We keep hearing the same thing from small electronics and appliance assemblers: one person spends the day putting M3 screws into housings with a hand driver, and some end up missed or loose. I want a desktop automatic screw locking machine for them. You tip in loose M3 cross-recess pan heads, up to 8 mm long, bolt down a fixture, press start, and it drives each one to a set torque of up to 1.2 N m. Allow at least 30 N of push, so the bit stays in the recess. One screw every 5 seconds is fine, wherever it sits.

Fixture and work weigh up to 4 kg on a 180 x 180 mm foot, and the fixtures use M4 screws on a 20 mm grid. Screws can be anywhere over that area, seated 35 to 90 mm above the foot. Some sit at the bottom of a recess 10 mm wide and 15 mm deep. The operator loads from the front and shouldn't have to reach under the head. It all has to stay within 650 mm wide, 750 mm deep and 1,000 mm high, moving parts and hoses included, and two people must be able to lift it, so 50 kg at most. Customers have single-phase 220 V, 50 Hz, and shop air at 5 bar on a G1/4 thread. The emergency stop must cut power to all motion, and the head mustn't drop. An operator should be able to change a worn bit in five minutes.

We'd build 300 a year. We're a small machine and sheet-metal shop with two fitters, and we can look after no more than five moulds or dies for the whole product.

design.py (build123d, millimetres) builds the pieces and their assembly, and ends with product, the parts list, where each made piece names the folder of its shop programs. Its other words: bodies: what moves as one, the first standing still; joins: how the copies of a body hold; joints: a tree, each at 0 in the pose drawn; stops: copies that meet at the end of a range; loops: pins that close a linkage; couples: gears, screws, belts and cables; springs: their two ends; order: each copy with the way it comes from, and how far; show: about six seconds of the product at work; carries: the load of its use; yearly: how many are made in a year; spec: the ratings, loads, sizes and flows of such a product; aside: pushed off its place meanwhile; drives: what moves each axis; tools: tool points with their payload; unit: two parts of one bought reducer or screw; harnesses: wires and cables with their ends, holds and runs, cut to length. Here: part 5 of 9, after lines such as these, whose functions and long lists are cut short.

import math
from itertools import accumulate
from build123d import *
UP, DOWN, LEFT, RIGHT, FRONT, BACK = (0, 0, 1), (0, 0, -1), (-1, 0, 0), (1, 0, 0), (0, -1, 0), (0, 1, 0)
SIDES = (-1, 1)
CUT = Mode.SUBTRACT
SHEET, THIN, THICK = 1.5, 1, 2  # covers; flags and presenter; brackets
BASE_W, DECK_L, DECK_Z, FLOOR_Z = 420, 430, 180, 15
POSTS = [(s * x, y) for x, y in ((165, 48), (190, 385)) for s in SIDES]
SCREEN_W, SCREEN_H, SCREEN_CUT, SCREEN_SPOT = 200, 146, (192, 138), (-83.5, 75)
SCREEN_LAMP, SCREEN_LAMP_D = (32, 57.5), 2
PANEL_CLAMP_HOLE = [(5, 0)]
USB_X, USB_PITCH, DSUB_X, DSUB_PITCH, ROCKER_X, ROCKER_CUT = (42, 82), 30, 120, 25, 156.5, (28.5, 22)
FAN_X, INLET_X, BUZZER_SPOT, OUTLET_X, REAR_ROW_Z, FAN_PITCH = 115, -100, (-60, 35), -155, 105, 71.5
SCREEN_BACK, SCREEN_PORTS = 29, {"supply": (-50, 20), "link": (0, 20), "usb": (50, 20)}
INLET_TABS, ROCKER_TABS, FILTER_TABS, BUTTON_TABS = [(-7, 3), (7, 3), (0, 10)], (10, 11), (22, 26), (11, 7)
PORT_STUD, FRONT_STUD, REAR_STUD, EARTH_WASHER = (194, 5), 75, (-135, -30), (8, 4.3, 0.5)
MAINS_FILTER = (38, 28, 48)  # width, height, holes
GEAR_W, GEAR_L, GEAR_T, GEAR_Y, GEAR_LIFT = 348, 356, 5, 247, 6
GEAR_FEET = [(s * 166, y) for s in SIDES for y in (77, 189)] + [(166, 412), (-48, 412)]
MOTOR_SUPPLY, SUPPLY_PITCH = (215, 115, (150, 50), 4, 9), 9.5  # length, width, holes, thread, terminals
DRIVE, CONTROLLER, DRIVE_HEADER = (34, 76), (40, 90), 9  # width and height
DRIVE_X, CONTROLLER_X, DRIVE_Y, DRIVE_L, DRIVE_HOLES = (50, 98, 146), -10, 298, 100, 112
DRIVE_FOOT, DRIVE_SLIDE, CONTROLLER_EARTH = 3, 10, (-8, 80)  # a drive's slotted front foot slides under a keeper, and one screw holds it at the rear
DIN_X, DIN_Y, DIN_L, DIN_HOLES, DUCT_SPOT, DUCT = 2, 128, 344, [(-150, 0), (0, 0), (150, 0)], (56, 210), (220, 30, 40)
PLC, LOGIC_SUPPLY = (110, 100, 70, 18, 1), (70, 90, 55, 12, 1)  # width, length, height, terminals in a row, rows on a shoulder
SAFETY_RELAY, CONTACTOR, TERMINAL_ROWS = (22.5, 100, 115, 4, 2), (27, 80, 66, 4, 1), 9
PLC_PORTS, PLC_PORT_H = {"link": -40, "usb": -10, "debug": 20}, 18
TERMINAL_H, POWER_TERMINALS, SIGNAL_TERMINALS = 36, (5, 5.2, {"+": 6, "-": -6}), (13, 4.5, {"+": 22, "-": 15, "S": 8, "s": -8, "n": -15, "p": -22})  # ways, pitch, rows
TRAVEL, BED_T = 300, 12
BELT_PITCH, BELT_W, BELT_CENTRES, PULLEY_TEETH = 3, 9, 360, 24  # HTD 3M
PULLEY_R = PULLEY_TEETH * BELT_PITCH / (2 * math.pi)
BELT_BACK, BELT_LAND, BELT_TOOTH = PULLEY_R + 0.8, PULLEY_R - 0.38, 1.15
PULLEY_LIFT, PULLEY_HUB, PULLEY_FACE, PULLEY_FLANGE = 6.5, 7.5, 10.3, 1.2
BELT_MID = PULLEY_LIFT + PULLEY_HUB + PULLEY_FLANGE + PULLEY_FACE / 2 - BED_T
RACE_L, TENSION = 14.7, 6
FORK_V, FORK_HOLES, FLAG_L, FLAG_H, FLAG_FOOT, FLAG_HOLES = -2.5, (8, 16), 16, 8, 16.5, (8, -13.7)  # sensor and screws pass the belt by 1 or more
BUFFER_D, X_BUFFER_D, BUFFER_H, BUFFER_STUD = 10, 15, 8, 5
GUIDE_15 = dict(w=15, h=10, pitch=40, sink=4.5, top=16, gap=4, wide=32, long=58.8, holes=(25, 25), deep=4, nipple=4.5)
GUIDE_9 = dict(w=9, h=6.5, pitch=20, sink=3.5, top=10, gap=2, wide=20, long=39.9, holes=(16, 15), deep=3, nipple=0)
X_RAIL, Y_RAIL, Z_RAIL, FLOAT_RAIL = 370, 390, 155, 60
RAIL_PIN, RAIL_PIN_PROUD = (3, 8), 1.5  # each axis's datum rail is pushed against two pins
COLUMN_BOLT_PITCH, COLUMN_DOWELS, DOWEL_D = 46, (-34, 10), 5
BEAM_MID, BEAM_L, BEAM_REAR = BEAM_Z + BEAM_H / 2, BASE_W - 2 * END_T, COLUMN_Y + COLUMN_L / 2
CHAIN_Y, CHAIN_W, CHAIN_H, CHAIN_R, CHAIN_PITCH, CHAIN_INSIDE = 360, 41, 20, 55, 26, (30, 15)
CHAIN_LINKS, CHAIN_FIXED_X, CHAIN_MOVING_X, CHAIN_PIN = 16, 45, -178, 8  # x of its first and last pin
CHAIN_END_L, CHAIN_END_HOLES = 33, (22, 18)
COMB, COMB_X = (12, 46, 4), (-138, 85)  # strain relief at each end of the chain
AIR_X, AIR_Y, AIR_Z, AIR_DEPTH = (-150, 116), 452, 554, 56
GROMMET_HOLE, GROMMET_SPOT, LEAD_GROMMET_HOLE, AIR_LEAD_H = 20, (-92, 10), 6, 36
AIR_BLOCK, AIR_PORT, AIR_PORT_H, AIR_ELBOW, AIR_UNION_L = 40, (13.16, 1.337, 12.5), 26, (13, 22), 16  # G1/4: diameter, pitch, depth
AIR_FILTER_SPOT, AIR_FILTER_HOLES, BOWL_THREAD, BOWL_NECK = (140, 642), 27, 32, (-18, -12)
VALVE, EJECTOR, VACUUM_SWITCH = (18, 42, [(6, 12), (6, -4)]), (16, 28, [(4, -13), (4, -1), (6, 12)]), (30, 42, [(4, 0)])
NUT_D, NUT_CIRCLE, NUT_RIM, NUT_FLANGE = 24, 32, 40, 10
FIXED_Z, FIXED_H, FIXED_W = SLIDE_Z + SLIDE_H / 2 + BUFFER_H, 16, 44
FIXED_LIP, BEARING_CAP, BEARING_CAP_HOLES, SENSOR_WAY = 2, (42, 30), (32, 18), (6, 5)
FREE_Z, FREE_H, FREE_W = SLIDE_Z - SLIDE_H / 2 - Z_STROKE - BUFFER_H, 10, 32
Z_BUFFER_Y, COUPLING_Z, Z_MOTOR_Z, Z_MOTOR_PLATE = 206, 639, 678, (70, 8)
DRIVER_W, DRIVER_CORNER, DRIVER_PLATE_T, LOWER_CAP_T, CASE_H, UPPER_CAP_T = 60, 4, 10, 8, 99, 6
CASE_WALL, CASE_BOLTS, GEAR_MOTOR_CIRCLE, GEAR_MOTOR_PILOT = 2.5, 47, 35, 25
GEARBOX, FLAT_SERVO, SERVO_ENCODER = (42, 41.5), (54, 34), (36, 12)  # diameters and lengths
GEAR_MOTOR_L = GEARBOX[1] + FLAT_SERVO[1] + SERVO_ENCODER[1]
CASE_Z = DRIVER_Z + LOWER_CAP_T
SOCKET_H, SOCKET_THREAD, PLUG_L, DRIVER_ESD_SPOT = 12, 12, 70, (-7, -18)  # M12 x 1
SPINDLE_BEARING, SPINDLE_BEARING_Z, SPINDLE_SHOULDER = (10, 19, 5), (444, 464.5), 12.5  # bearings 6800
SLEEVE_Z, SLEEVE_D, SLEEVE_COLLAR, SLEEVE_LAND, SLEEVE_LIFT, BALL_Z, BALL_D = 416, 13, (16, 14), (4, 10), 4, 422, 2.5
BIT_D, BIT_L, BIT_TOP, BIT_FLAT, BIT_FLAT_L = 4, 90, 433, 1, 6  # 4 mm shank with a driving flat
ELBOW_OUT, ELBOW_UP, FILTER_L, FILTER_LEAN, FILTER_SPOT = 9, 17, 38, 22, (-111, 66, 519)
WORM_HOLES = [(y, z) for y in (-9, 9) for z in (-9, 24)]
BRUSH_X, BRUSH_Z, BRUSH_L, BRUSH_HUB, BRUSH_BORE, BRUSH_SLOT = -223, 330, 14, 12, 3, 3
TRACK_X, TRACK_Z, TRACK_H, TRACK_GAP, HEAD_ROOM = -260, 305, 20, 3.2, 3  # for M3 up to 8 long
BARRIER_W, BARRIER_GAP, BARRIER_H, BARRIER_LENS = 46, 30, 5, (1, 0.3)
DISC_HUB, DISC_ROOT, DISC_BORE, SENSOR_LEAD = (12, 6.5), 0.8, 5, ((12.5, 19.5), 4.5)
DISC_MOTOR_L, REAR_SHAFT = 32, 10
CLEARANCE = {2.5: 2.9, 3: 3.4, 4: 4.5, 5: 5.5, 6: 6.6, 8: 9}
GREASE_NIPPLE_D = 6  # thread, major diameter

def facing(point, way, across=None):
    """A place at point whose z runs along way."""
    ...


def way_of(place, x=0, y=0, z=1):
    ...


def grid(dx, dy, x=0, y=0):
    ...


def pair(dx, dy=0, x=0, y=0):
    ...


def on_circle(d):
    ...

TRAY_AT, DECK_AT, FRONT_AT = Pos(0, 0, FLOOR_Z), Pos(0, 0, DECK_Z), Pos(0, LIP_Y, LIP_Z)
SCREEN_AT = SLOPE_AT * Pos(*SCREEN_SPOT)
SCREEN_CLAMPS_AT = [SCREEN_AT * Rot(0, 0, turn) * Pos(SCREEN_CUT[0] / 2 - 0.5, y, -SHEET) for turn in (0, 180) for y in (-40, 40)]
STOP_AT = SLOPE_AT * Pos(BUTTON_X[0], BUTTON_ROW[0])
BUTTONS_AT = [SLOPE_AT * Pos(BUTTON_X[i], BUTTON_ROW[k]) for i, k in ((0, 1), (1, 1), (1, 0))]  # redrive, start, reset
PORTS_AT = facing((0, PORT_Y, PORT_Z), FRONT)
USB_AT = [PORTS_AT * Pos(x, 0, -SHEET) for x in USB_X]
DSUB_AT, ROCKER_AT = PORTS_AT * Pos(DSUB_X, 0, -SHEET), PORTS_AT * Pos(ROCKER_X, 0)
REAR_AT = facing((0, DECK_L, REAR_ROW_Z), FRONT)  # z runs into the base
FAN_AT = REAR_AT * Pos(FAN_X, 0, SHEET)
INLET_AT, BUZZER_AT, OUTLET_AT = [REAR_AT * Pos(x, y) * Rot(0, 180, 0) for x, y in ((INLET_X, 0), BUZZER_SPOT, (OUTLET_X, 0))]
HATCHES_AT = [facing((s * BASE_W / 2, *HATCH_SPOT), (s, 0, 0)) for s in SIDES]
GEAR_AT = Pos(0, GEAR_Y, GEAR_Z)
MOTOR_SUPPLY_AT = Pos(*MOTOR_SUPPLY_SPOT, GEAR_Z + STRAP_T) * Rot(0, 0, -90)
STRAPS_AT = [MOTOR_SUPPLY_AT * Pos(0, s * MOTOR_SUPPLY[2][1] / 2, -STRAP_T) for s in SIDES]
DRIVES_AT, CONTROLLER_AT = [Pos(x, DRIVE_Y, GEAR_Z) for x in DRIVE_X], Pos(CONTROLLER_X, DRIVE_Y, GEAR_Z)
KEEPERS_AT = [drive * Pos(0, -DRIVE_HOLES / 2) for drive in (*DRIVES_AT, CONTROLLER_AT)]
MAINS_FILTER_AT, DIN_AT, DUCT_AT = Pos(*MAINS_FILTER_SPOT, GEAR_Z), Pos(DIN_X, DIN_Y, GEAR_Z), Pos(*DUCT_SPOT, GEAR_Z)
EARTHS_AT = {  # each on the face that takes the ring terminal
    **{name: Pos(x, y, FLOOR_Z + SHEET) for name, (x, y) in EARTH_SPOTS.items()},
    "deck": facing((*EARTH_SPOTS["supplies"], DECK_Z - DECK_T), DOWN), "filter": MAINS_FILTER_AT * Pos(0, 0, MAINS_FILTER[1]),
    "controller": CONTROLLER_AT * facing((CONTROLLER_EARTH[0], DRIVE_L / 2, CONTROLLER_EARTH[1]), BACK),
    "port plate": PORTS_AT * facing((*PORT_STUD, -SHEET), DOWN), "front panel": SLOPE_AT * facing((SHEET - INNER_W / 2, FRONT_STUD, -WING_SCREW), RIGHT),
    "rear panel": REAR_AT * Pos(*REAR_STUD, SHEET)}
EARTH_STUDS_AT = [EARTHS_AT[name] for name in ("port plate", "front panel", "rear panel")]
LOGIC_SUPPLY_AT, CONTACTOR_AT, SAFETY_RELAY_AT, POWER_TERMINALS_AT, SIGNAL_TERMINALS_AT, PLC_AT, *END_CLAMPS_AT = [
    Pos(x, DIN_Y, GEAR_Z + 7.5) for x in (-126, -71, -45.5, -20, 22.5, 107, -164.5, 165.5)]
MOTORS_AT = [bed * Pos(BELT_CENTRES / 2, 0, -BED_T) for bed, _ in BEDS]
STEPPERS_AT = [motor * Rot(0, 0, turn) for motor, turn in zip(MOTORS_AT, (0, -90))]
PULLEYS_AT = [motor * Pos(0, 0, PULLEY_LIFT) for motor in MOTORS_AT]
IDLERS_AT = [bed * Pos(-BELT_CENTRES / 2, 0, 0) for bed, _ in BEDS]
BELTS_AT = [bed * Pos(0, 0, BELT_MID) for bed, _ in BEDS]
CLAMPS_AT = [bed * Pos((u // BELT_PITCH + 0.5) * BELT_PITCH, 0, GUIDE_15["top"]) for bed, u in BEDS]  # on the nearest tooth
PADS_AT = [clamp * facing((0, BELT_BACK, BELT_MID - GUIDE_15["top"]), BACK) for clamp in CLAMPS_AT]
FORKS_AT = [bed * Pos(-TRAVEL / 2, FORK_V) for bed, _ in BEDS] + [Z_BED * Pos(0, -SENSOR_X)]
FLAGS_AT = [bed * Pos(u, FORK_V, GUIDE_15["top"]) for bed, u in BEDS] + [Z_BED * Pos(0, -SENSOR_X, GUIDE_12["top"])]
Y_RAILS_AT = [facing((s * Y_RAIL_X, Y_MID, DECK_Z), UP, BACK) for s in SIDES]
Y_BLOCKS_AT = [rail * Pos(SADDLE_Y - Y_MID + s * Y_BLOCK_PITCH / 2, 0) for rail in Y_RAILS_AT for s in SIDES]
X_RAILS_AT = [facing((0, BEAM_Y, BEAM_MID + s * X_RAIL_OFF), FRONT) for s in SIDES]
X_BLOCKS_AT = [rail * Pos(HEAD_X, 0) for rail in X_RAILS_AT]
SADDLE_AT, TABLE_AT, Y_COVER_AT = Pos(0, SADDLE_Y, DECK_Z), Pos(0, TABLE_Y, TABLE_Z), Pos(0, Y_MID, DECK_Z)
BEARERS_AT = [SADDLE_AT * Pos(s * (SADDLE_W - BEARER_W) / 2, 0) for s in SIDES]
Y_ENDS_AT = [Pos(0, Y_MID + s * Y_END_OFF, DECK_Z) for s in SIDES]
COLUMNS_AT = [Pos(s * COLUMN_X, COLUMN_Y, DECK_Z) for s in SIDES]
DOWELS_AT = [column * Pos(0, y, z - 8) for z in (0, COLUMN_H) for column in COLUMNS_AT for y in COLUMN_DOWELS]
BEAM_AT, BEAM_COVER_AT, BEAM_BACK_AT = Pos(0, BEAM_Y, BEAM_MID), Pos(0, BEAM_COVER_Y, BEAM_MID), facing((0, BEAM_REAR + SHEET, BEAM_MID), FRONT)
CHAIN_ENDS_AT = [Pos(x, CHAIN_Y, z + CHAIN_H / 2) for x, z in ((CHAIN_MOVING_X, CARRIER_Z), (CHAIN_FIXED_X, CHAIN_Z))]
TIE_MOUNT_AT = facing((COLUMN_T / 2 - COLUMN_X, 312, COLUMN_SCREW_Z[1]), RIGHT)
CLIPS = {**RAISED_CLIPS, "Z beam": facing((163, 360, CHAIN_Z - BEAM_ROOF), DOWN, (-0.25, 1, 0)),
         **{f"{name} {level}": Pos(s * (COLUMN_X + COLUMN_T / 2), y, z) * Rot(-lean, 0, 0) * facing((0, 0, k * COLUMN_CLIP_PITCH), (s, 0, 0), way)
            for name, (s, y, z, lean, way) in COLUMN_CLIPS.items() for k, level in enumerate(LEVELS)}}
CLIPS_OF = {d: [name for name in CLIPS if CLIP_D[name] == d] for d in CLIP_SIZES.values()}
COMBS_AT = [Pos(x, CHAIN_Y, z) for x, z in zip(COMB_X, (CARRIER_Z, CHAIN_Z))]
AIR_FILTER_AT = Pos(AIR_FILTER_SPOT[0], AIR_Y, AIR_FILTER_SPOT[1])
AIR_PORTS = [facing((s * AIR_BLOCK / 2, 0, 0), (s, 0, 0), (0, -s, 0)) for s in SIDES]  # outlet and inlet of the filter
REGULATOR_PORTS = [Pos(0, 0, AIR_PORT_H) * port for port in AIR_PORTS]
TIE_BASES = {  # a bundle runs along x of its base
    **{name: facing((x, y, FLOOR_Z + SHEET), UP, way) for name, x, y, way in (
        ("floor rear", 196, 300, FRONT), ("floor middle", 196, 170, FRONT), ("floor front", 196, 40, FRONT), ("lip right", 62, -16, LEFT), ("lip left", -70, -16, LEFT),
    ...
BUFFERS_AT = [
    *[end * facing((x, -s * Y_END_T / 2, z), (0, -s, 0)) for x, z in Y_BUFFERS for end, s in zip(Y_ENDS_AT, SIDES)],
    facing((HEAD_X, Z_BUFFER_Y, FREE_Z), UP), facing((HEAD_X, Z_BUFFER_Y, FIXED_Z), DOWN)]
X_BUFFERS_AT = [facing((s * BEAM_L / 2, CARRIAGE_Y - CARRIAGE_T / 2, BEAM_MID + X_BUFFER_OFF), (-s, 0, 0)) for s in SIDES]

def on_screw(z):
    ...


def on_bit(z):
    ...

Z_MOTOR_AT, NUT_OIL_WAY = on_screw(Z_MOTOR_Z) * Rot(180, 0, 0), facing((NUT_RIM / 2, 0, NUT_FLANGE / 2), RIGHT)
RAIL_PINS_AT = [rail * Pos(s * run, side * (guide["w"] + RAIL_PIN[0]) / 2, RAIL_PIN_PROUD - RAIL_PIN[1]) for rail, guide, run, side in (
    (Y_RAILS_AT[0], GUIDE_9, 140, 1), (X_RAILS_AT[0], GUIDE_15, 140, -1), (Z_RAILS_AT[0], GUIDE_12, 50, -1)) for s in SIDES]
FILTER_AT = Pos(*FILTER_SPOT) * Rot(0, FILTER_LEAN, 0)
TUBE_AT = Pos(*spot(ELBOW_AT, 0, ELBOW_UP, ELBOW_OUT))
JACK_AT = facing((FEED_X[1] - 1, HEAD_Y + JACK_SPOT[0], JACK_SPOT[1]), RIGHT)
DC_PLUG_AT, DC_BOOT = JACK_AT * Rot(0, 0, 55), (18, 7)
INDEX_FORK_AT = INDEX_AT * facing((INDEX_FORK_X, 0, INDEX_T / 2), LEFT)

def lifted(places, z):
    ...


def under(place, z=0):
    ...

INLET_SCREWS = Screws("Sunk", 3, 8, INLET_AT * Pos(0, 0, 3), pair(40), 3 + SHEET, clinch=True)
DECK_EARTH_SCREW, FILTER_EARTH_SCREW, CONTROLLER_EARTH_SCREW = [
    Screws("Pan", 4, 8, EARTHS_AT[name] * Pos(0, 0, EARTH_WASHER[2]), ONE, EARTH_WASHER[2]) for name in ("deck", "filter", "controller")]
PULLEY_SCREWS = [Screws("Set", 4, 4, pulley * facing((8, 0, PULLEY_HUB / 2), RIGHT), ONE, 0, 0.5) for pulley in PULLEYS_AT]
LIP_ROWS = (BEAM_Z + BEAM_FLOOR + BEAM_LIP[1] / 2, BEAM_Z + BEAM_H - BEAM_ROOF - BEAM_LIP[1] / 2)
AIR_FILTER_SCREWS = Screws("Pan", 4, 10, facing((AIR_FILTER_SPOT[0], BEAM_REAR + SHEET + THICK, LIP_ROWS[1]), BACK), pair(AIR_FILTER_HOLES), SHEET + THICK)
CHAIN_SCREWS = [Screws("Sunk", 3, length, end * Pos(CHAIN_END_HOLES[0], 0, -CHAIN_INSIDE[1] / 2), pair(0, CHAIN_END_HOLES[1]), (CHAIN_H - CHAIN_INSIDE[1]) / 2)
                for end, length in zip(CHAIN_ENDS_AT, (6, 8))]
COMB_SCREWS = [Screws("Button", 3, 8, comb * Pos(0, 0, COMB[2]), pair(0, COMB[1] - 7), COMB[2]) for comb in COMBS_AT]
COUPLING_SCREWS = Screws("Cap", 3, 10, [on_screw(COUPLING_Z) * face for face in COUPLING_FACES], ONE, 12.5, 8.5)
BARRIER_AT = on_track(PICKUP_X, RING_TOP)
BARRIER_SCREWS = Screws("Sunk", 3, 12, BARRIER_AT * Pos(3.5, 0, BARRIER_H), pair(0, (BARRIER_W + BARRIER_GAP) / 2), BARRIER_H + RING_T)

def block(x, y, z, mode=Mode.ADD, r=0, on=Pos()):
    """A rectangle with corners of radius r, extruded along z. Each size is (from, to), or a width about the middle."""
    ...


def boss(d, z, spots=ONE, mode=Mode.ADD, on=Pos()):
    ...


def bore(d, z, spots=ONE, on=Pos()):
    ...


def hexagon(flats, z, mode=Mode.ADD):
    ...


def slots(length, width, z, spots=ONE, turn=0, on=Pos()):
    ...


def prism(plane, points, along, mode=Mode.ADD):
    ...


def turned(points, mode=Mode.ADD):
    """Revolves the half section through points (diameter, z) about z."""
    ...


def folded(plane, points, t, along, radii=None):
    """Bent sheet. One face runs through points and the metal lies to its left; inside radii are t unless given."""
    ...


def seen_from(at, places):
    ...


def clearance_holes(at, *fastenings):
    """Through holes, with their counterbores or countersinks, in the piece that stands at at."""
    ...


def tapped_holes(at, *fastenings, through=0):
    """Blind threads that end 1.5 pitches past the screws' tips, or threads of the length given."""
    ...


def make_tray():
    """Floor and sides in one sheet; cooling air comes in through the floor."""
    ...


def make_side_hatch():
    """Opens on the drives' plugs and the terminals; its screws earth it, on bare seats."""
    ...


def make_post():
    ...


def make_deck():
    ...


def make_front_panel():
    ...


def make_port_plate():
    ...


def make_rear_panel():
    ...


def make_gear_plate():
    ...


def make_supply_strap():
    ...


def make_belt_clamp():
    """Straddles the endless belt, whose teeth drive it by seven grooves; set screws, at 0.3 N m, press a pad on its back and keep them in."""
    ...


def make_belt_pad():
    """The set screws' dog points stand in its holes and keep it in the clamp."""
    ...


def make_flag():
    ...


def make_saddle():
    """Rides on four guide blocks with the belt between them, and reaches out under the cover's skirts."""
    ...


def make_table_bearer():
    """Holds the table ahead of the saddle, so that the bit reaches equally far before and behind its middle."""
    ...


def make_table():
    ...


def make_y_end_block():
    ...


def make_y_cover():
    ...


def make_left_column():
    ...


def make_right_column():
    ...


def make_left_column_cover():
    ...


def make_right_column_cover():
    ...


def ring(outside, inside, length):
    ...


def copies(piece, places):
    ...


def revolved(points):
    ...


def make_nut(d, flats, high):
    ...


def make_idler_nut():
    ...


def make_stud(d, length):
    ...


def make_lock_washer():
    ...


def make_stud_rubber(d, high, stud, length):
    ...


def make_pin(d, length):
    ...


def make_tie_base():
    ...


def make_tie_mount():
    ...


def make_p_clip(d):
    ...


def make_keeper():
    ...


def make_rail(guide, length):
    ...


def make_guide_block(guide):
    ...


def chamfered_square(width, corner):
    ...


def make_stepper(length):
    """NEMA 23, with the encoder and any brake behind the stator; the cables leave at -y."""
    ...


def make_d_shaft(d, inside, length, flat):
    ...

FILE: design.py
def toothed_rim(z):
    """Teeth and flanges of an HTD 3M pulley, from z upward."""
    face = (z + PULLEY_FLANGE, z + PULLEY_FLANGE + PULLEY_FACE)
    boss(2 * BELT_LAND, face)
    bore(2.3, face, on=[Rot(0, 0, (k + 0.5) * 360 / PULLEY_TEETH) * Pos(BELT_LAND - 0.15, 0) for k in range(PULLEY_TEETH)])
    boss(26, (z, face[0]))
    boss(26, (face[1], face[1] + PULLEY_FLANGE))


def make_pulley():
    with BuildPart() as pulley:
        toothed_rim(PULLEY_HUB)
        boss(16, (0, PULLEY_HUB))
        bore(8, (0, 30))
        tapped_holes(PULLEYS_AT[0], PULLEY_SCREWS[0], through=8)
    return pulley.part


def make_idler_wheel():
    with BuildPart() as wheel:
        toothed_rim(BELT_MID - PULLEY_FACE / 2 - PULLEY_FLANGE)
        turned([(0, 0), (8.1, 0), (8.1, 3.95), (11.06, 3.95), (11.06, RACE_L - 1.95), (8.1, RACE_L - 1.95), (8.1, 20), (0, 20)], CUT)
    return wheel.part


def make_idler_race():
    return revolved([(5.1, 1), (8, 1), (8, 4), (11, 4), (11, RACE_L - 2), (8, RACE_L - 2), (8, RACE_L + 1), (5.1, RACE_L + 1)])


def make_belt():
    run, wrap = BELT_CENTRES, math.pi * PULLEY_R

    def point(s, radius):
        angle = max(s - run, 0) / PULLEY_R
        return min(s, run) - run / 2 + radius * math.sin(angle), radius * math.cos(angle)

    tooth = [(-0.95, BELT_LAND), (-0.45, BELT_LAND - BELT_TOOTH), (0.45, BELT_LAND - BELT_TOOTH), (0.95, BELT_LAND)]
    half = [point((k + 0.5) * BELT_PITCH + u, radius) for k in range(round((run + wrap) / BELT_PITCH)) for u, radius in tooth]
    with BuildPart() as belt:
        with BuildSketch():
            SlotCenterToCenter(run, 2 * BELT_BACK)
        extrude(amount=BELT_W / 2, both=True)
        prism(Plane.XY, half + [(-x, -y) for x, y in half], BELT_W, CUT)
    return belt.part


def make_ball_screw():
    thread = FREE_Z + 0.5 - FIXED_Z
    return revolved([(0, thread - 8), (8, thread - 8), (8, thread), (12, thread), (12, FIXED_LIP), (8, FIXED_LIP), (8, FIXED_H + 6), (6, FIXED_H + 6), (6, FIXED_H + 19), (0, FIXED_H + 19)])


def make_ball_nut():
    with BuildPart() as nut:
        turned([(12, -30), (NUT_D - 0.03, -30), (NUT_D - 0.03, 0), (NUT_RIM, 0), (NUT_RIM, NUT_FLANGE), (12, NUT_FLANGE)])
        block(NUT_RIM, 30, (-30, NUT_FLANGE), Mode.INTERSECT)
        bore(GREASE_NIPPLE_D, (-8, 0), on=NUT_OIL_WAY)
        bore(3, (-NUT_RIM / 2, 0), on=NUT_OIL_WAY)
        bore(CLEARANCE[4], (0, NUT_FLANGE), on_circle(NUT_CIRCLE))
    return nut.part


def make_coupling():
    with BuildPart() as coupling:
        turned([(6, 0), (25, 0), (25, 10), (22, 10), (22, 20), (25, 20), (25, 30), (8, 30), (8, 15), (6, 15)])
        for z in ((0, 9), (21, 30)):  # slit clamping hubs
            block(1, (-13, 0), z, CUT)
        clearance_holes(on_screw(COUPLING_Z), COUPLING_SCREWS)
        tapped_holes(on_screw(COUPLING_Z), COUPLING_SCREWS, through=12)
    return coupling.part


def make_fork_sensor():
    with BuildPart() as fork:
        block((-3, 20), 12, (0, 3))
        block(6, 12, (0, 11))
        block(6, 5, (3, 11), CUT)
        bore(3.2, (0, 3), [(u, 0) for u in FORK_HOLES])
    return fork.part


def chain_knuckle(x, studs):
    """Halves the side plates round the pin at x, and leaves the inner halves with their studs, or the outer ones with their eyes."""
    inside, middle, outside = CHAIN_INSIDE[0] / 2, (CHAIN_INSIDE[0] + CHAIN_W) / 4, CHAIN_W / 2
    sides = [facing((x, 0, 0), way) for way in (FRONT, BACK)]
    bore(CHAIN_H + 1, (middle - 0.1, outside) if studs else (inside, middle + 0.1), on=sides)
    boss(CHAIN_PIN - 0.2, (inside, outside - 0.8), on=sides) if studs else bore(CHAIN_PIN, (inside, outside), on=sides)


def make_chain_link(studs):
    wide, high = CHAIN_INSIDE
    with BuildPart() as link:
        with BuildSketch(Plane.XZ), Locations((-CHAIN_PITCH / 2, 0)):
            SlotCenterToCenter(CHAIN_PITCH, CHAIN_H)
        extrude(amount=CHAIN_W / 2, both=True)
        block(4 * CHAIN_PITCH, wide, CHAIN_H, CUT)
        for s in SIDES:  # crossbars, and the heels that meet when the chain is straight
            block(CHAIN_PITCH / 2, wide, (s * high / 2, s * CHAIN_H / 2), on=Pos(-CHAIN_PITCH / 2, 0))
            block(CHAIN_PITCH - 0.2, (s * wide / 2, s * (wide / 2 - 2)), (-CHAIN_H / 2, -high / 2), on=Pos(-CHAIN_PITCH / 2, 0))
        for x in (0, -CHAIN_PITCH):
            chain_knuckle(x, studs)
    return link.part


def make_chain_end(studs):
    half, (wide, high) = CHAIN_H / 2, CHAIN_INSIDE
    with BuildPart() as end:
        prism(Plane.XZ, [(0, -half), (CHAIN_END_L, -half), (CHAIN_END_L, 0), (half, half), (0, half)], CHAIN_W)
        boss(CHAIN_H, CHAIN_W, on=Rot(90, 0, 0))
        block(2 * CHAIN_END_L, wide, (-high / 2, half), CUT)
        block((-half, CHAIN_PITCH / 4), wide, CHAIN_H, CUT)
        for s in SIDES:  # heels
            block((0.1, half), (s * wide / 2, s * (wide / 2 - 2)), (-half, -high / 2) if studs else (high / 2, half))
        chain_knuckle(0, studs)
        clearance_holes(CHAIN_ENDS_AT[0], CHAIN_SCREWS[0])
    return end.part


def make_comb():
    with BuildPart() as comb:
        block(COMB[0], COMB[1], (0, COMB[2]), r=2)
        block(5, CHAIN_INSIDE[0] + 1.6, (0, COMB[2] / 2), CUT)
        with GridLocations(1, CHAIN_INSIDE[0] / 6, 1, 7):
            Box(5, 1.6, 2 * COMB[2], mode=CUT)
        clearance_holes(COMBS_AT[0], COMB_SCREWS[0])
    return comb.part


def make_gear_motor():
    """A planetary stage of 4:1, a flat servo whose stator of 50 x 8 gives 0.25 N m and 0.7 at its peak, and the encoder."""
    with BuildPart() as motor:
        boss(GEAR_MOTOR_PILOT - 0.04, (0, 2))
        boss(GEARBOX[0], (-GEARBOX[1], 0))
        boss(FLAT_SERVO[0], (-GEARBOX[1] - FLAT_SERVO[1], -GEARBOX[1]))
        boss(SERVO_ENCODER[0], (-GEAR_MOTOR_L, SERVO_ENCODER[1] - GEAR_MOTOR_L))
        bore(8.06, (-20, 2))
        bore(3, (-7, 0), on_circle(GEAR_MOTOR_CIRCLE))
    return motor.part


def make_gear_motor_shaft():
    with BuildPart() as shaft:
        boss(7.98, (-20, 19))
        block((-5.2, 0), 2.98, (6, 16))  # key 3 x 3
    return shaft.part


def make_bit():
    groove = BALL_Z - BIT_TOP
    with BuildPart() as bit:
        turned([(0, -BIT_L), (0.8, -BIT_L), (3, 2.2 - BIT_L), (3, 50 - BIT_L), (BIT_D - 0.03, 53 - BIT_L), (BIT_D - 0.03, groove - 1.2), (2.9, groove - 0.5),
                (2.9, groove + 0.5), (BIT_D - 0.03, groove + 1.2), (BIT_D - 0.03, -0.3), (BIT_D - 0.6, 0), (0, 0)])
        block((BIT_FLAT, BIT_D), BIT_D, (-BIT_FLAT_L, 0), CUT)
        for turn in (0, 90, 180, 270):  # PH1
            block((0.35, 2), (0.35, 2), (-BIT_L, 4 - BIT_L), CUT, on=Rot(0, 0, turn))
    return bit.part


def make_worm_motor():
    with BuildPart() as motor:
        block(32, (-15, 31), (-22, 0), r=3)
        boss(24.4, (31, 62), on=facing((0, 0, -12.5), BACK))
        bore(6.06, (-15, 0))
        bore(3, (-7, 0), WORM_HOLES)
    return motor.part


def make_brush_motor():
    with BuildPart() as motor:
        block(10, 12, (-9, 0), r=1)
        block(10, 12, (-24, -9), r=3.5)
        bore(3.06, (-8, 0))
    return motor.part


def make_bristles():
    with BuildPart() as strip:
        block((-8, -3), 3, (0, BRUSH_L))
        block((TRACK_Z + HEAD_ROOM - BRUSH_Z, -8), 2, (0, BRUSH_L))
    return strip.part


def make_disc_motor():
    with BuildPart() as motor:
        prism(Plane.XY, chamfered_square(28, 2), (-DISC_MOTOR_L, 0))
        boss(22, (0, 2))
        bore(5.06, (-DISC_MOTOR_L, 2))
        bore(2.5, (-4, 0), grid(23, 23))
    return motor.part


def make_disc_motor_shaft():
    """The flats of its two ends are in line."""
    with BuildPart() as shaft:
        add(make_d_shaft(DISC_BORE, DISC_MOTOR_L + REAR_SHAFT, 15, 10))
        block((DISC_BORE / 2 - 0.5, DISC_BORE), DISC_BORE, (-DISC_MOTOR_L - REAR_SHAFT, -DISC_MOTOR_L - 1), CUT)
    return shaft.part


def make_light_barrier():
    """Its arms stand outside the circle that the screws' heads sweep."""
    half = BARRIER_GAP / 2
    with BuildPart() as barrier:
        block((-5, 8.5), BARRIER_W, (0, BARRIER_H), r=1)
        prism(Plane.XY, [(-5, -half - 2), (-3, -half), (5.5, -half), (5.5, half), (-3, half), (-5, half + 2)], (0, BARRIER_H), CUT)
        bore(BARRIER_LENS[0], BARRIER_GAP + 2 * BARRIER_LENS[1], on=facing((0, 0, BARRIER_H / 2), BACK))
        clearance_holes(BARRIER_AT, BARRIER_SCREWS)
    return barrier.part


# ---- Bought controls
def make_touch_panel():
    with BuildPart() as panel:
        block(SCREEN_W, SCREEN_H, (0, 5), r=5)
        chamfer(panel.edges().group_by(Axis.Z)[-1], 1)
        block(SCREEN_W - 4, 98, (4.2, 5), CUT)
        bore(SCREEN_LAMP_D, (4.2, 5), [SCREEN_LAMP])  # window of the power lamp
        block(SCREEN_CUT[0] - 1, SCREEN_CUT[1] - 1, (-16, 0), r=2)
        block(SCREEN_CUT[0] - 16, SCREEN_CUT[1] - 24, (-SCREEN_BACK, 0), r=4)
        for name, size in (("supply", (16, 9)), ("link", (17.5, 9)), ("usb", (13, 5.5))):  # 5.08 header, D-sub 9, USB A
            block(*size, (-SCREEN_BACK, 12 - SCREEN_BACK), CUT, on=Pos(*SCREEN_PORTS[name]))
        boss(1, (-SCREEN_BACK, 12 - SCREEN_BACK), [(1.385 * k, 1.42 * (-1) ** k) for k in range(-4, 5)], on=Pos(*SCREEN_PORTS["link"]))
        for clamp in seen_from(SCREEN_AT, SCREEN_CLAMPS_AT):  # undercut slots for the clamps' hooks
            block((-3.6, 0), 8.2, (-10, -4.5), CUT, on=clamp)
            block((-3.6, -1.4), 8.2, (-12, -4.5), CUT, on=clamp)
    return panel.part


def make_touch_overlay():
    with BuildPart() as overlay:
        block(SCREEN_W - 4, 98, (4.2, 4.8))
        block(155, 87, (4.2, 4.8), CUT)
    return overlay.part


def make_display():
    with BuildPart() as display:
        block(155, 87, (4.2, 4.6))
    return display.part


def make_panel_clamp():
    with BuildPart() as clamp:
        block((0, 9), 14, (-13, -6))
        block((-3.5, 0), 8, (-10, -7))
        block((-3.5, -1.5), 8, (-12, -7))
        bore(4, (-13, -6), PANEL_CLAMP_HOLE)
    return clamp.part


def make_stop_collar():
    return revolved([(0, -24), (22, -24), (22, 0), (29.5, 0), (29.5, 9), (26, 11), (16.1, 11), (16.1, -10), (0, -10)])


def make_stop_head():
    with BuildPart() as head:
        turned([(0, -5), (16, -5), (16, 16), (27, 16), (27, 22), (40, 25), (40, 35, 3), (24, 38), (0, 38.5)])
        bore(2.4, (24, 36), on=[Rot(0, 0, 20 * k) * Pos(20.6, 0) for k in range(18)])
    return head.part


def make_stop_contacts():
    with BuildPart() as contacts:
        boss(29, (-23, 0))
        block(20, 38, (-45, -23), r=1)
        bore(22, (-22.5, 0))
    return contacts.part


def make_button_body():
    with BuildPart() as body:
        turned([(0, -30), (18, -30), (18, -16), (22, -16), (22, 0), (25, 0), (25, 1), (22, 2.2), (17.1, 2.2), (17.1, -9), (0, -9)])
        for tab in grid(*BUTTON_TABS):
            block(0.5, 2.8, (-37, -30), on=Pos(*tab))
    return body.part


def make_button_cap():
    return revolved([(0, -6), (17, -6), (17, 3, 0.8), (0, 3)])


def make_rocker_body():
    with BuildPart() as body:
        block(31, 25, (0, 2.2), r=1)
        block(ROCKER_CUT[0] - 0.2, ROCKER_CUT[1] - 0.2, (-3, 0))
        block(ROCKER_CUT[0] - 0.2, ROCKER_CUT[1] - 2, (-17, 0))
        for s in SIDES:  # snap arms
            prism(Plane.XZ, [(s * 14, -SHEET), (s * 14.7, -SHEET), (s * 14, -8)], 8)
        block(25.2, 19.2, (-6, 2.2), CUT)
        bore(2.1, 21, on=Rot(90, 0, 0))
        for x, y in grid(*ROCKER_TABS):
            block(0.8, 6.3, (-26, -17), on=Pos(x, y))
    return body.part


def make_rocker():
    with BuildPart() as rocker:
        prism(Plane.XZ, [(-11.5, -3), (11.5, -1), (12, 2.6), (0, 3.6), (-11, 6.5)], 19)
        boss(2, 20.8, on=Rot(90, 0, 0))
    return rocker.part


def make_usb_socket():
    with BuildPart() as socket:
        block(37, 10, (-7, 0), r=4)
        block(19, 11, (-30, 0), r=2)
        block(14.5, 7, (0, SHEET + 0.3))
        block(12.5, 5.1, (-8, 2), CUT)
        block(11, (0.3, 2.1), (-8, 1))
        bore(3, (-6, 0), pair(USB_PITCH))
    return socket.part


def make_debug_socket():
    with BuildPart() as socket:
        block(30.8, 12.5, (-4.5, 0), r=1)
        block(19, 10, (-12, 0), r=2)
        prism(Plane.XY, [(-9.4, 4.1, 2), (-8, -4.1, 2), (8, -4.1, 2), (9.4, 4.1, 2)], (0, 6))
        bore(1.1, (1, 6), [(2.77 * k, 1.42) for k in range(-2, 3)] + [(2.77 * (k + 0.5), -1.42) for k in range(-2, 2)])
        bore(2.5, (-4.5, 0), pair(DSUB_PITCH))
    return socket.part


def make_mains_inlet():
    with BuildPart() as inlet:
        block(31, 36, (0, 3), r=3)
        block(50, 12, (0, 3), r=5)
        block(27, 31.5, (-22, 0), r=2)
        prism(Plane.XY, [(-12, -3), (12, -3), (12, 8), (7, 13), (-7, 13), (-12, 8)], (-14, 3), CUT)
        block(22, (-14, -7), (2, 3), CUT)  # fuse drawer
        for x, y in ((-7, 3), (0, 7), (7, 3)):
            block(2, 4, (-14, 0), on=Pos(x, y))
        for x, y in INLET_TABS:
            block(0.8, 4.8, (-32, -22), on=Pos(x, y))
        clearance_holes(INLET_AT, INLET_SCREWS)
    return inlet.part


def make_fan_frame():
    with BuildPart() as frame:
        block(80, 80, (0, 25), r=4)
        bore(76, (0, 25))
        boss(32, (0, 3))
        block(78, 4, (0, 2.5))
        block(4, 78, (0, 2.5))
        boss(8, (0, 18))
        bore(4, (0, 25), grid(FAN_PITCH, FAN_PITCH))
    return frame.part


def make_fan_rotor():
    with BuildPart() as rotor:
        boss(32, (4, 23))
        for k in range(7):
            block(20, 1.2, (12, 36), on=Rot(0, 0, k * 360 / 7) * facing((0, 0, 13.5), RIGHT) * Rot(0, 0, 55))
        bore(8.06, (4, 18))
    return rotor.part


def make_buzzer():
    return revolved([(0, -30), (16, -30), (16, 0), (19, 0), (19, 8), (4, 8), (4, 6), (0, 6)])


def make_dc_socket():
    return revolved([(0, -14), (8, -14), (8, 0), (11, 0), (11, 1.5), (5.5, 1.5), (5.5, -8), (0, -8)])


def make_dc_plug():
    with BuildPart() as plug:
        boss(5.5, (-7.5, 2))
        block(10, (-13, 4.5), (1.5, 10.5), r=4)
        boss(6.5, (0, DC_BOOT[0]), on=facing((0, 0, DC_BOOT[1]), FRONT))
    return plug.part


def make_supply(length, width, holes, thread, terminals):
    with BuildPart() as supply:
        block(length, width, (0, 30))
        block((length / 2 - 17, length / 2), width - 2, (8, 30), CUT)
        block((length / 2 - 14, length / 2 - 2), SUPPLY_PITCH * terminals + 2, (8, 18))
        boss(6, (18, 20), [(length / 2 - 8, SUPPLY_PITCH * (k - (terminals - 1) / 2)) for k in range(terminals)])
        slots(0.6 * width, 3, (29, 30), [(8 * k - 10, 0) for k in range(-4, 5)], 90)
        bore(thread, (0, 4), grid(*holes))
    return supply.part


def make_drive(width, high, *earth):
    """Stands on its edge, with fins on one side and plug terminals on top."""
    with BuildPart() as drive:
        block(width, DRIVE_HOLES + 10, (0, DRIVE_FOOT))
        block(width, DRIVE_L, (0, high))
        block((2, 12), 88, (high, high + DRIVE_HEADER))
        for k in range(-4, 5):
            block((-width / 2, 7 - width / 2), 6, (DRIVE_FOOT, high), CUT, on=Pos(0, 10 * k))
        bore(CLEARANCE[4], (0, DRIVE_FOOT), [(0, DRIVE_HOLES / 2)])
        slots(DRIVE_SLIDE + CLEARANCE[4], CLEARANCE[4], (0, DRIVE_FOOT), [(0, -(DRIVE_HOLES + DRIVE_SLIDE) / 2)], 90)
        tapped_holes(CONTROLLER_AT, *earth)
    return drive.part


def make_mains_filter():
    width, high, holes = MAINS_FILTER
    with BuildPart() as can:
        block(holes + 10, 16, (0, 1), r=4)
        block(width, width, (0, high), r=3)
        for x, y in grid(*FILTER_TABS):
            block(6.3, 0.8, (high, high + 9), on=Pos(x, y))
        bore(CLEARANCE[4], (0, 1), pair(holes))
        tapped_holes(MAINS_FILTER_AT, FILTER_EARTH_SCREW)
    return can.part


def make_din_rail():  # EN 60715, 35 x 7.5
    half = [(13.5, 0), (13.5, 6.5), (17.5, 6.5), (17.5, 7.5), (12.5, 7.5), (12.5, 1)]
    with BuildPart() as rail:
        prism(Plane.YZ, half + [(-y, z) for y, z in reversed(half)], DIN_L)
        bore(CLEARANCE[4], (0, 1), DIN_HOLES)
    return rail.part


def make_wire_duct():
    length, width, high = DUCT
    with BuildPart() as duct:
        block(length, width, (0, high))
        block(length, width - 3, (1, high), CUT)
        for s in SIDES:  # grooves for the lid
            block(length, 1.2, (high - 3, high - 1.5), CUT, on=Pos(0, s * width / 2))
        with Locations((0, 0, high / 2 + 4)), GridLocations(20, 1, length // 20, 1):
            Box(12, width, high, mode=CUT)
        bore(CLEARANCE[4], (0, 1), pair(DUCT[0] - 30))
    return duct.part


def make_duct_lid():
    length, width, high = DUCT
    with BuildPart() as lid:
        block(length, width + 2.4, (high - 2.8, high + 1.2))
        block(length, width + 0.1, (high - 1.5, high), CUT)
        block(length, width - 1, (0, high), CUT)
    return lid.part


def din_foot(width):
    block(width, 35.1, (-1.05, 0), CUT)
    block(width, 33.8, (-4, 0), CUT)


def din_terminal(unit, side, k):
    """Terminal k, from the left and row by row, on a unit's front (-1) or rear (1) shoulder."""
    width, length, high, ways, rows = unit
    row, way = divmod(k, ways)
    return (way + 0.5) * width / ways - width / 2, side * (0.4 * length + ((rows - 1) / 2 - row) * TERMINAL_ROWS), 0.6 * high


def make_din_unit(unit, sockets=()):
    """A unit that clips on the DIN rail, with terminals on each shoulder and sockets (x, width, height) in its front."""
    width, length, high, ways, rows = unit
    with BuildPart() as case:
        block(width, length, (-4, 0.6 * high))
        block(width, 0.6 * length, (0, high))
        din_foot(width)
        bore(3, (0.6 * high - 6, 0.6 * high), [din_terminal(unit, s, k)[:2] for k in range(ways * rows) for s in SIDES])
        for x, *size in sockets:
            block(*size, (-13, 0), CUT, on=facing((x, -length / 2, PLC_PORT_H), FRONT))
    return case.part


def make_plc():
    return make_din_unit(PLC, [(PLC_PORTS["link"], 11.9, 6.9), (PLC_PORTS["usb"], 8.5, 7.8), (PLC_PORTS["debug"], 11.9, 6.9)])  # RJ45, USB B, RJ45


def entry_of(strip, pin):
    """The entry of a terminal strip that is named by its way and its row, such as 3+."""
    ways, pitch, rows = strip
    return (int(pin[:-1]) - (ways + 1) / 2) * pitch, rows[pin[-1]], TERMINAL_H


def make_terminals(strip):
    ways, pitch, rows = strip
    with BuildPart() as terminals:
        prism(Plane.YZ, [(-30, -4), (30, -4), (30, TERMINAL_H - 8), (26, TERMINAL_H), (-26, TERMINAL_H), (-30, TERMINAL_H - 8)], ways * pitch)
        din_foot(ways * pitch)
        bore(pitch - 1.5, (TERMINAL_H - 8, TERMINAL_H), [entry_of(strip, f"{k + 1}{row}")[:2] for k in range(ways) for row in rows])
        with Locations((0, 0, TERMINAL_H)), GridLocations(pitch, 1, ways - 1, 1):
            Box(0.3, 60, 1, mode=CUT)
    return terminals.part


def make_end_clamp():
    with BuildPart() as clamp:
        prism(Plane.YZ, [(-23, -4), (23, -4), (23, 20), (15, 28), (-15, 28), (-23, 20)], 6)
        din_foot(6)
    return clamp.part


def make_potentiometer():
    return revolved([(0, -10), (12, -10), (12, -THIN), (7, -THIN), (7, 2), (4.06, 2), (4.06, -6), (0, -6)])


def make_dial():
    with BuildPart() as dial:
        boss(4, (-6, 4.5))
        block(4, 0.8, (3.5, 4.5), CUT)
    return dial.part


def make_driver_socket():
    with BuildPart() as socket:
        turned([(0, -UPPER_CAP_T - 2), (12, -UPPER_CAP_T - 2), (12, 0), (14, 0), (14, SOCKET_H), (17, SOCKET_H), (17, SOCKET_H + 6), (0, SOCKET_H + 6)])
        hexagon(17, (0, 3))
    return socket.part


def make_driver_plug():
    ribs = [(d, z + dz) for z in range(44, 66, 5) for d, dz in ((13, 0), (13, 3), (11.5, 3), (11.5, 5))]
    return revolved([(17, 0), (19, 0), (21, 2), (21, 10), (15, 12), (15, 41), *ribs, (10.5, PLUG_L), (0, PLUG_L), (0, 6), (17, 6)])


# ---- Bought air parts
def push_in(tube, on):
    """A push-in port that stands on a face."""
    boss(tube + 6, (-1, 10), on=on)
    bore(tube, (-4, 10), on=on)


def make_air_filter():
    """Head and bracket."""
    wall, top = BEAM_REAR + SHEET - AIR_Y, LIP_ROWS[1] + 6.5 - AIR_FILTER_SPOT[1]
    with BuildPart() as head:
        block(AIR_BLOCK, AIR_BLOCK, (BOWL_NECK[0], 10), r=5)
        bore(BOWL_THREAD, BOWL_NECK)
        folded(Plane.YZ, [(wall, top), (wall, 4), (0, 4)], THICK, AIR_BLOCK - 2)
        bore(AIR_PORT[0], (-AIR_PORT[2], 0), on=AIR_PORTS)
        turned([(0, -44), (24, -44), (17, -40), (17, BOWL_NECK[1]), (0, BOWL_NECK[1])])  # element and baffle
        clearance_holes(AIR_FILTER_AT, AIR_FILTER_SCREWS)
    return head.part


def make_filter_bowl():
    seat, rim = BOWL_NECK
    return revolved([(0, -80), (6, -80), (6, -75), (11, -75), (11, -70), (34, -70, 10), (34, seat), (BOWL_THREAD, seat), (BOWL_THREAD, rim), (27, rim), (27, -67, 7), (0, -67)])


def make_regulator():
    with BuildPart() as body:
        block(AIR_BLOCK, AIR_BLOCK, (0, 44), r=5)
        boss(30, (-THICK - 9, 0))
        boss(12, (-THICK - 26, 0))
        hexagon(22, (44, 50))  # valve guide
        boss(40, (20, 40), on=facing((0, 0, AIR_PORT_H), BACK))  # gauge
        bore(AIR_PORT[0], (-AIR_PORT[2], 0), on=REGULATOR_PORTS)
    return body.part


def make_regulator_knob():
    with BuildPart() as knob:
        turned([(12.06, -THICK - 9), (25, -THICK - 9), (25, -13.5), (29, -14.5), (28.5, -41, 2), (0, -41), (0, -THICK - 26), (12.06, -THICK - 26)])
        bore(2.5, (-41, -18), on=[Rot(0, 0, 30 * k) * Pos(15, 0) for k in range(12)])
    return knob.part


def make_regulator_nut():
    return revolved([(30, 0), (40, 0), (40, -5), (36, -8), (30, -8)])


def make_air_fitting():
    leg = facing((0, 0, AIR_ELBOW[0]), FRONT)
    with BuildPart() as fitting:
        boss(AIR_PORT[0], (-8, 0))
        hexagon(17, (0, 6))
        boss(11, (6, AIR_ELBOW[0]))
        boss(13, (-6.5, AIR_ELBOW[1]), on=leg)
        bore(4, (-8, AIR_ELBOW[0]))
        bore(4.5, (-3, AIR_ELBOW[1]), on=leg)
        bore(6, (6, AIR_ELBOW[1]), on=leg)
    return fitting.part


def make_air_union():
    with BuildPart() as fitting:
        boss(AIR_PORT[0], (-8, 0))
        hexagon(17, (0, 8))
        boss(12, (8, AIR_UNION_L))
        bore(4, (-8, 0))
        bore(6, (0, AIR_UNION_L))
    return fitting.part


def air_unit(width, high, ports):
    """A block with two threads underneath and push-in ports (tube, y) on top."""
    block(width, 40, (0, high), r=2)
    for tube, y in ports:
        push_in(tube, Pos(0, y, high))
    bore(3, (0, 6), pair(0, 20))


def make_air_valve():
    with BuildPart() as valve:
        air_unit(*VALVE)
        block((0, 22), (-18, 4), (14, VALVE[1] - 2), r=3)  # coil
        boss(5, (0, 21.5), on=facing((0, 0, 28), BACK))  # manual override
        boss(9, (0, 28), on=facing((0, 0, 12), BACK))  # exhaust silencer
    return valve.part


def make_ejector():
    with BuildPart() as ejector:
        air_unit(*EJECTOR)
        boss(9, (0, 24), on=facing((0, 0, 12), BACK))
        boss(13, (24, 39), on=facing((0, 0, 12), BACK))  # silencer
    return ejector.part


def make_vacuum_switch():
    face = facing((0, 20, 26), BACK)
    with BuildPart() as switch:
        air_unit(*VACUUM_SWITCH)
        block(22, (-11, 2), (-0.5, 0), CUT, on=face)  # display
        boss(4.5, (0, 1), [(k * 8, 9) for k in (-1, 0, 1)], on=face)
    return switch.part


def make_elbow():
    leg = facing((0, 0, ELBOW_OUT), BACK)
    with BuildPart() as elbow:
        boss(5, (-3.5, 0))
        hexagon(8, (0, 3))
        boss(7.5, (3, ELBOW_OUT))
        boss(9.5, (-5, ELBOW_UP), on=leg)
        bore(2.4, (-3.5, ELBOW_OUT))
        bore(3, (-2, ELBOW_UP), on=leg)
        bore(4, (3, ELBOW_UP), on=leg)
    return elbow.part


def make_line_filter():
    return revolved([(4, 0), (9, 0), (9, 3), (16, 4), (16, 13), (15, 13), (15, 15), (16, 15), (16, FILTER_L - 4), (9, FILTER_L - 3), (9, FILTER_L), (4, FILTER_L),
                     (4, FILTER_L - 12), (2.5, FILTER_L - 12), (2.5, 12), (4, 12)])


def make_suction_tube():
    mouth = TUBE_AT.inverse() * FILTER_AT
    with BuildPart() as tube:
        with BuildLine() as path:
            Line((0, 0, 3 - ELBOW_UP), (0, 0, 0))
            Spline((0, 0, 0), mouth.position, tangents=(UP, way_of(mouth)))
            Line(mouth.position, (mouth * Pos(0, 0, 12)).position)
        with BuildSketch(Plane.XY.offset(3 - ELBOW_UP)):
            Circle(2)
            Circle(1.25, mode=CUT)
        sweep(path=path.wire())
    return tube.part


GEAR_SPACERS_AT = [Pos(x, y, FLOOR_Z + SHEET) for x, y in GEAR_FEET]
GEAR_MOTOR_AT = under(on_bit(CASE_Z))
GROMMET_AT = BEAM_BACK_AT * Pos(*GROMMET_SPOT, SHEET)
FIXED_BEARINGS_AT, SPINDLE_BEARINGS_AT = [on_screw(z) for z in (FIXED_Z + FIXED_LIP, FIXED_Z + FIXED_H - 7)], [on_bit(z) for z in SPINDLE_BEARING_Z]

if __name__ == "__main__":
    stepper, stepper_shaft, button_body, button_cap = make_stepper(76), make_d_shaft(8, 30, 21, 15), make_button_body(), make_button_cap()
    assembly = Compound(children=[
        TRAY_AT * make_tray(),  # Tray-1
        *copies(make_stud_rubber(30, FLOOR_Z, 8, 20), [under(Pos(x, y, FLOOR_Z)) for x, y in POSTS]),  # Foot
        *copies(make_post(), [Pos(x, y, FLOOR_Z + SHEET) for x, y in POSTS]),  # Post
        DECK_AT * make_deck(),  # Deck-1
        FRONT_AT * make_front_panel(),  # Front panel-1
        PORTS_AT * make_port_plate(),  # Port plate-1
        REAR_AT * make_rear_panel(),  # Rear panel-1
        *copies(make_side_hatch(), HATCHES_AT),  # Side hatch
        SCREEN_AT * make_touch_panel(),  # Touch panel-1
        SCREEN_AT * make_touch_overlay(),  # Touch overlay-1
        SCREEN_AT * make_display(),  # Display-1
        *copies(make_panel_clamp(), SCREEN_CLAMPS_AT),  # Panel clamp
        STOP_AT * make_stop_collar(),  # Stop collar-1
        STOP_AT * make_stop_head(),  # Stop head-1
        STOP_AT * Pos(0, 0, -SHEET) * make_stop_contacts(),  # Stop contacts-1
        *copies(button_body, BUTTONS_AT),  # Button body
        BUTTONS_AT[0] * button_cap,  # Redrive button-1
        BUTTONS_AT[1] * button_cap,  # Start button-1
        BUTTONS_AT[2] * button_cap,  # Reset button-1
        *copies(make_nut(22, 25, 3), lifted(BUTTONS_AT, -SHEET - 3)),  # Button nut
        ROCKER_AT * make_rocker_body(),  # Power switch-1
        ROCKER_AT * make_rocker(),  # Rocker-1
        *copies(make_usb_socket(), USB_AT),  # USB socket
        DSUB_AT * make_debug_socket(),  # Debug socket-1
        INLET_AT * make_mains_inlet(),  # Mains inlet-1
        FAN_AT * make_fan_frame(),  # Fan frame-1
        FAN_AT * make_fan_rotor(),  # Fan rotor-1
        BUZZER_AT * make_buzzer(),  # Buzzer-1
        under(BUZZER_AT, SHEET) * make_nut(16, 19, 3),  # Buzzer nut-1

        *copies(make_dc_socket(), [OUTLET_AT, JACK_AT]),  # DC socket
        *copies(make_nut(8, 10, 2), [under(OUTLET_AT, SHEET), under(JACK_AT, THIN)]),  # Socket nut
        DC_PLUG_AT * make_dc_plug(),  # DC plug-1
        GEAR_AT * make_gear_plate(),  # Gear plate-1
        *copies(ring(8, 4.3, GEAR_LIFT), GEAR_SPACERS_AT),  # Gear plate spacer
        MOTOR_SUPPLY_AT * make_supply(*MOTOR_SUPPLY),  # Motor supply-1
        *copies(make_supply_strap(), STRAPS_AT),  # Supply strap
        LOGIC_SUPPLY_AT * make_din_unit(LOGIC_SUPPLY),  # Logic supply-1
        *copies(make_drive(*DRIVE), DRIVES_AT),  # Stepper drive
        CONTROLLER_AT * make_drive(*CONTROLLER, CONTROLLER_EARTH_SCREW),  # Driver controller-1
        *copies(make_keeper(), KEEPERS_AT),  # Drive keeper
        MAINS_FILTER_AT * make_mains_filter(),  # Mains filter-1
        DIN_AT * make_din_rail(),  # DIN rail-1
        DUCT_AT * make_wire_duct(),  # Wire duct-1
        DUCT_AT * make_duct_lid(),  # Duct lid-1
        PLC_AT * make_plc(),  # PLC-1
        SAFETY_RELAY_AT * make_din_unit(SAFETY_RELAY),  # Stop relay-1
        CONTACTOR_AT * make_din_unit(CONTACTOR),  # Contactor-1
        POWER_TERMINALS_AT * make_terminals(POWER_TERMINALS),  # Power terminals-1
        SIGNAL_TERMINALS_AT * make_terminals(SIGNAL_TERMINALS),  # Signal terminals-1
        *copies(make_end_clamp(), END_CLAMPS_AT),  # End clamp
        *copies(make_lock_washer(), EARTHS_AT.values()),  # Earth washer
        *copies(make_stud(4, 10), lifted(EARTH_STUDS_AT, -SHEET)),  # Earth stud
        *copies(make_nut(4, 7, 3.2), lifted(EARTH_STUDS_AT, EARTH_WASHER[2])),  # Earth nut
        *copies(make_tie_base(), TIE_BASES.values()),  # Tie base

        *copies(make_rail(GUIDE_9, Y_RAIL), Y_RAILS_AT),  # Y rail
        *copies(make_guide_block(GUIDE_9), Y_BLOCKS_AT),  # Y rail block
        *copies(make_rail(GUIDE_15, X_RAIL), X_RAILS_AT),  # Long rail
        *copies(make_guide_block(GUIDE_15), X_BLOCKS_AT),  # Long rail block
        *copies(make_pin(*RAIL_PIN), RAIL_PINS_AT),  # Rail pin
        *copies(stepper, STEPPERS_AT),  # Axis motor
        *copies(stepper_shaft, MOTORS_AT),  # Axis motor shaft
        *copies(make_pulley(), PULLEYS_AT),  # Drive pulley
        *copies(make_idler_wheel(), IDLERS_AT),  # Idler pulley
        *copies(make_idler_race(), IDLERS_AT),  # Idler race
        *copies(ring(10, 5.3, 1), IDLERS_AT + [under(idler, BED_T) for idler in IDLERS_AT]),  # Idler washer
        *copies(make_idler_nut(), [under(idler, BED_T + 1) for idler in IDLERS_AT]),  # Idler nut
        *copies(make_belt(), BELTS_AT),  # Belt
        *copies(make_belt_clamp(), CLAMPS_AT),  # Belt clamp
        *copies(make_belt_pad(), PADS_AT),  # Belt pad
        *copies(make_fork_sensor(), [*FORKS_AT, INDEX_FORK_AT]),  # Home sensor
        *copies(make_flag(), FLAGS_AT),  # Flag
        *copies(make_stud_rubber(BUFFER_D, BUFFER_H, 4, BUFFER_STUD), BUFFERS_AT),  # Buffer
        *copies(make_stud_rubber(X_BUFFER_D, BUFFER_H, 4, BUFFER_STUD), X_BUFFERS_AT),  # X buffer
        SADDLE_AT * make_saddle(),  # Saddle-1
        *copies(make_table_bearer(), BEARERS_AT),  # Table bearer
        TABLE_AT * make_table(),  # Table-1
        *copies(make_y_end_block(), Y_ENDS_AT),  # Y end block
        Y_COVER_AT * make_y_cover(),  # Y cover-1

        COLUMNS_AT[0] * make_left_column(),  # Left column-1
        COLUMNS_AT[1] * make_right_column(),  # Right column-1
        COLUMNS_AT[0] * make_left_column_cover(),  # Left column cover-1
        COLUMNS_AT[1] * make_right_column_cover(),  # Right column cover-1
        *copies(make_pin(DOWEL_D, 16), DOWELS_AT),  # Dowel
        TIE_MOUNT_AT * make_tie_mount(),  # Tie mount-1
        *copies(make_p_clip(7), map(CLIPS.get, CLIPS_OF[7])),  # P-clip 7
        *copies(make_p_clip(10), map(CLIPS.get, CLIPS_OF[10])),  # P-clip 10
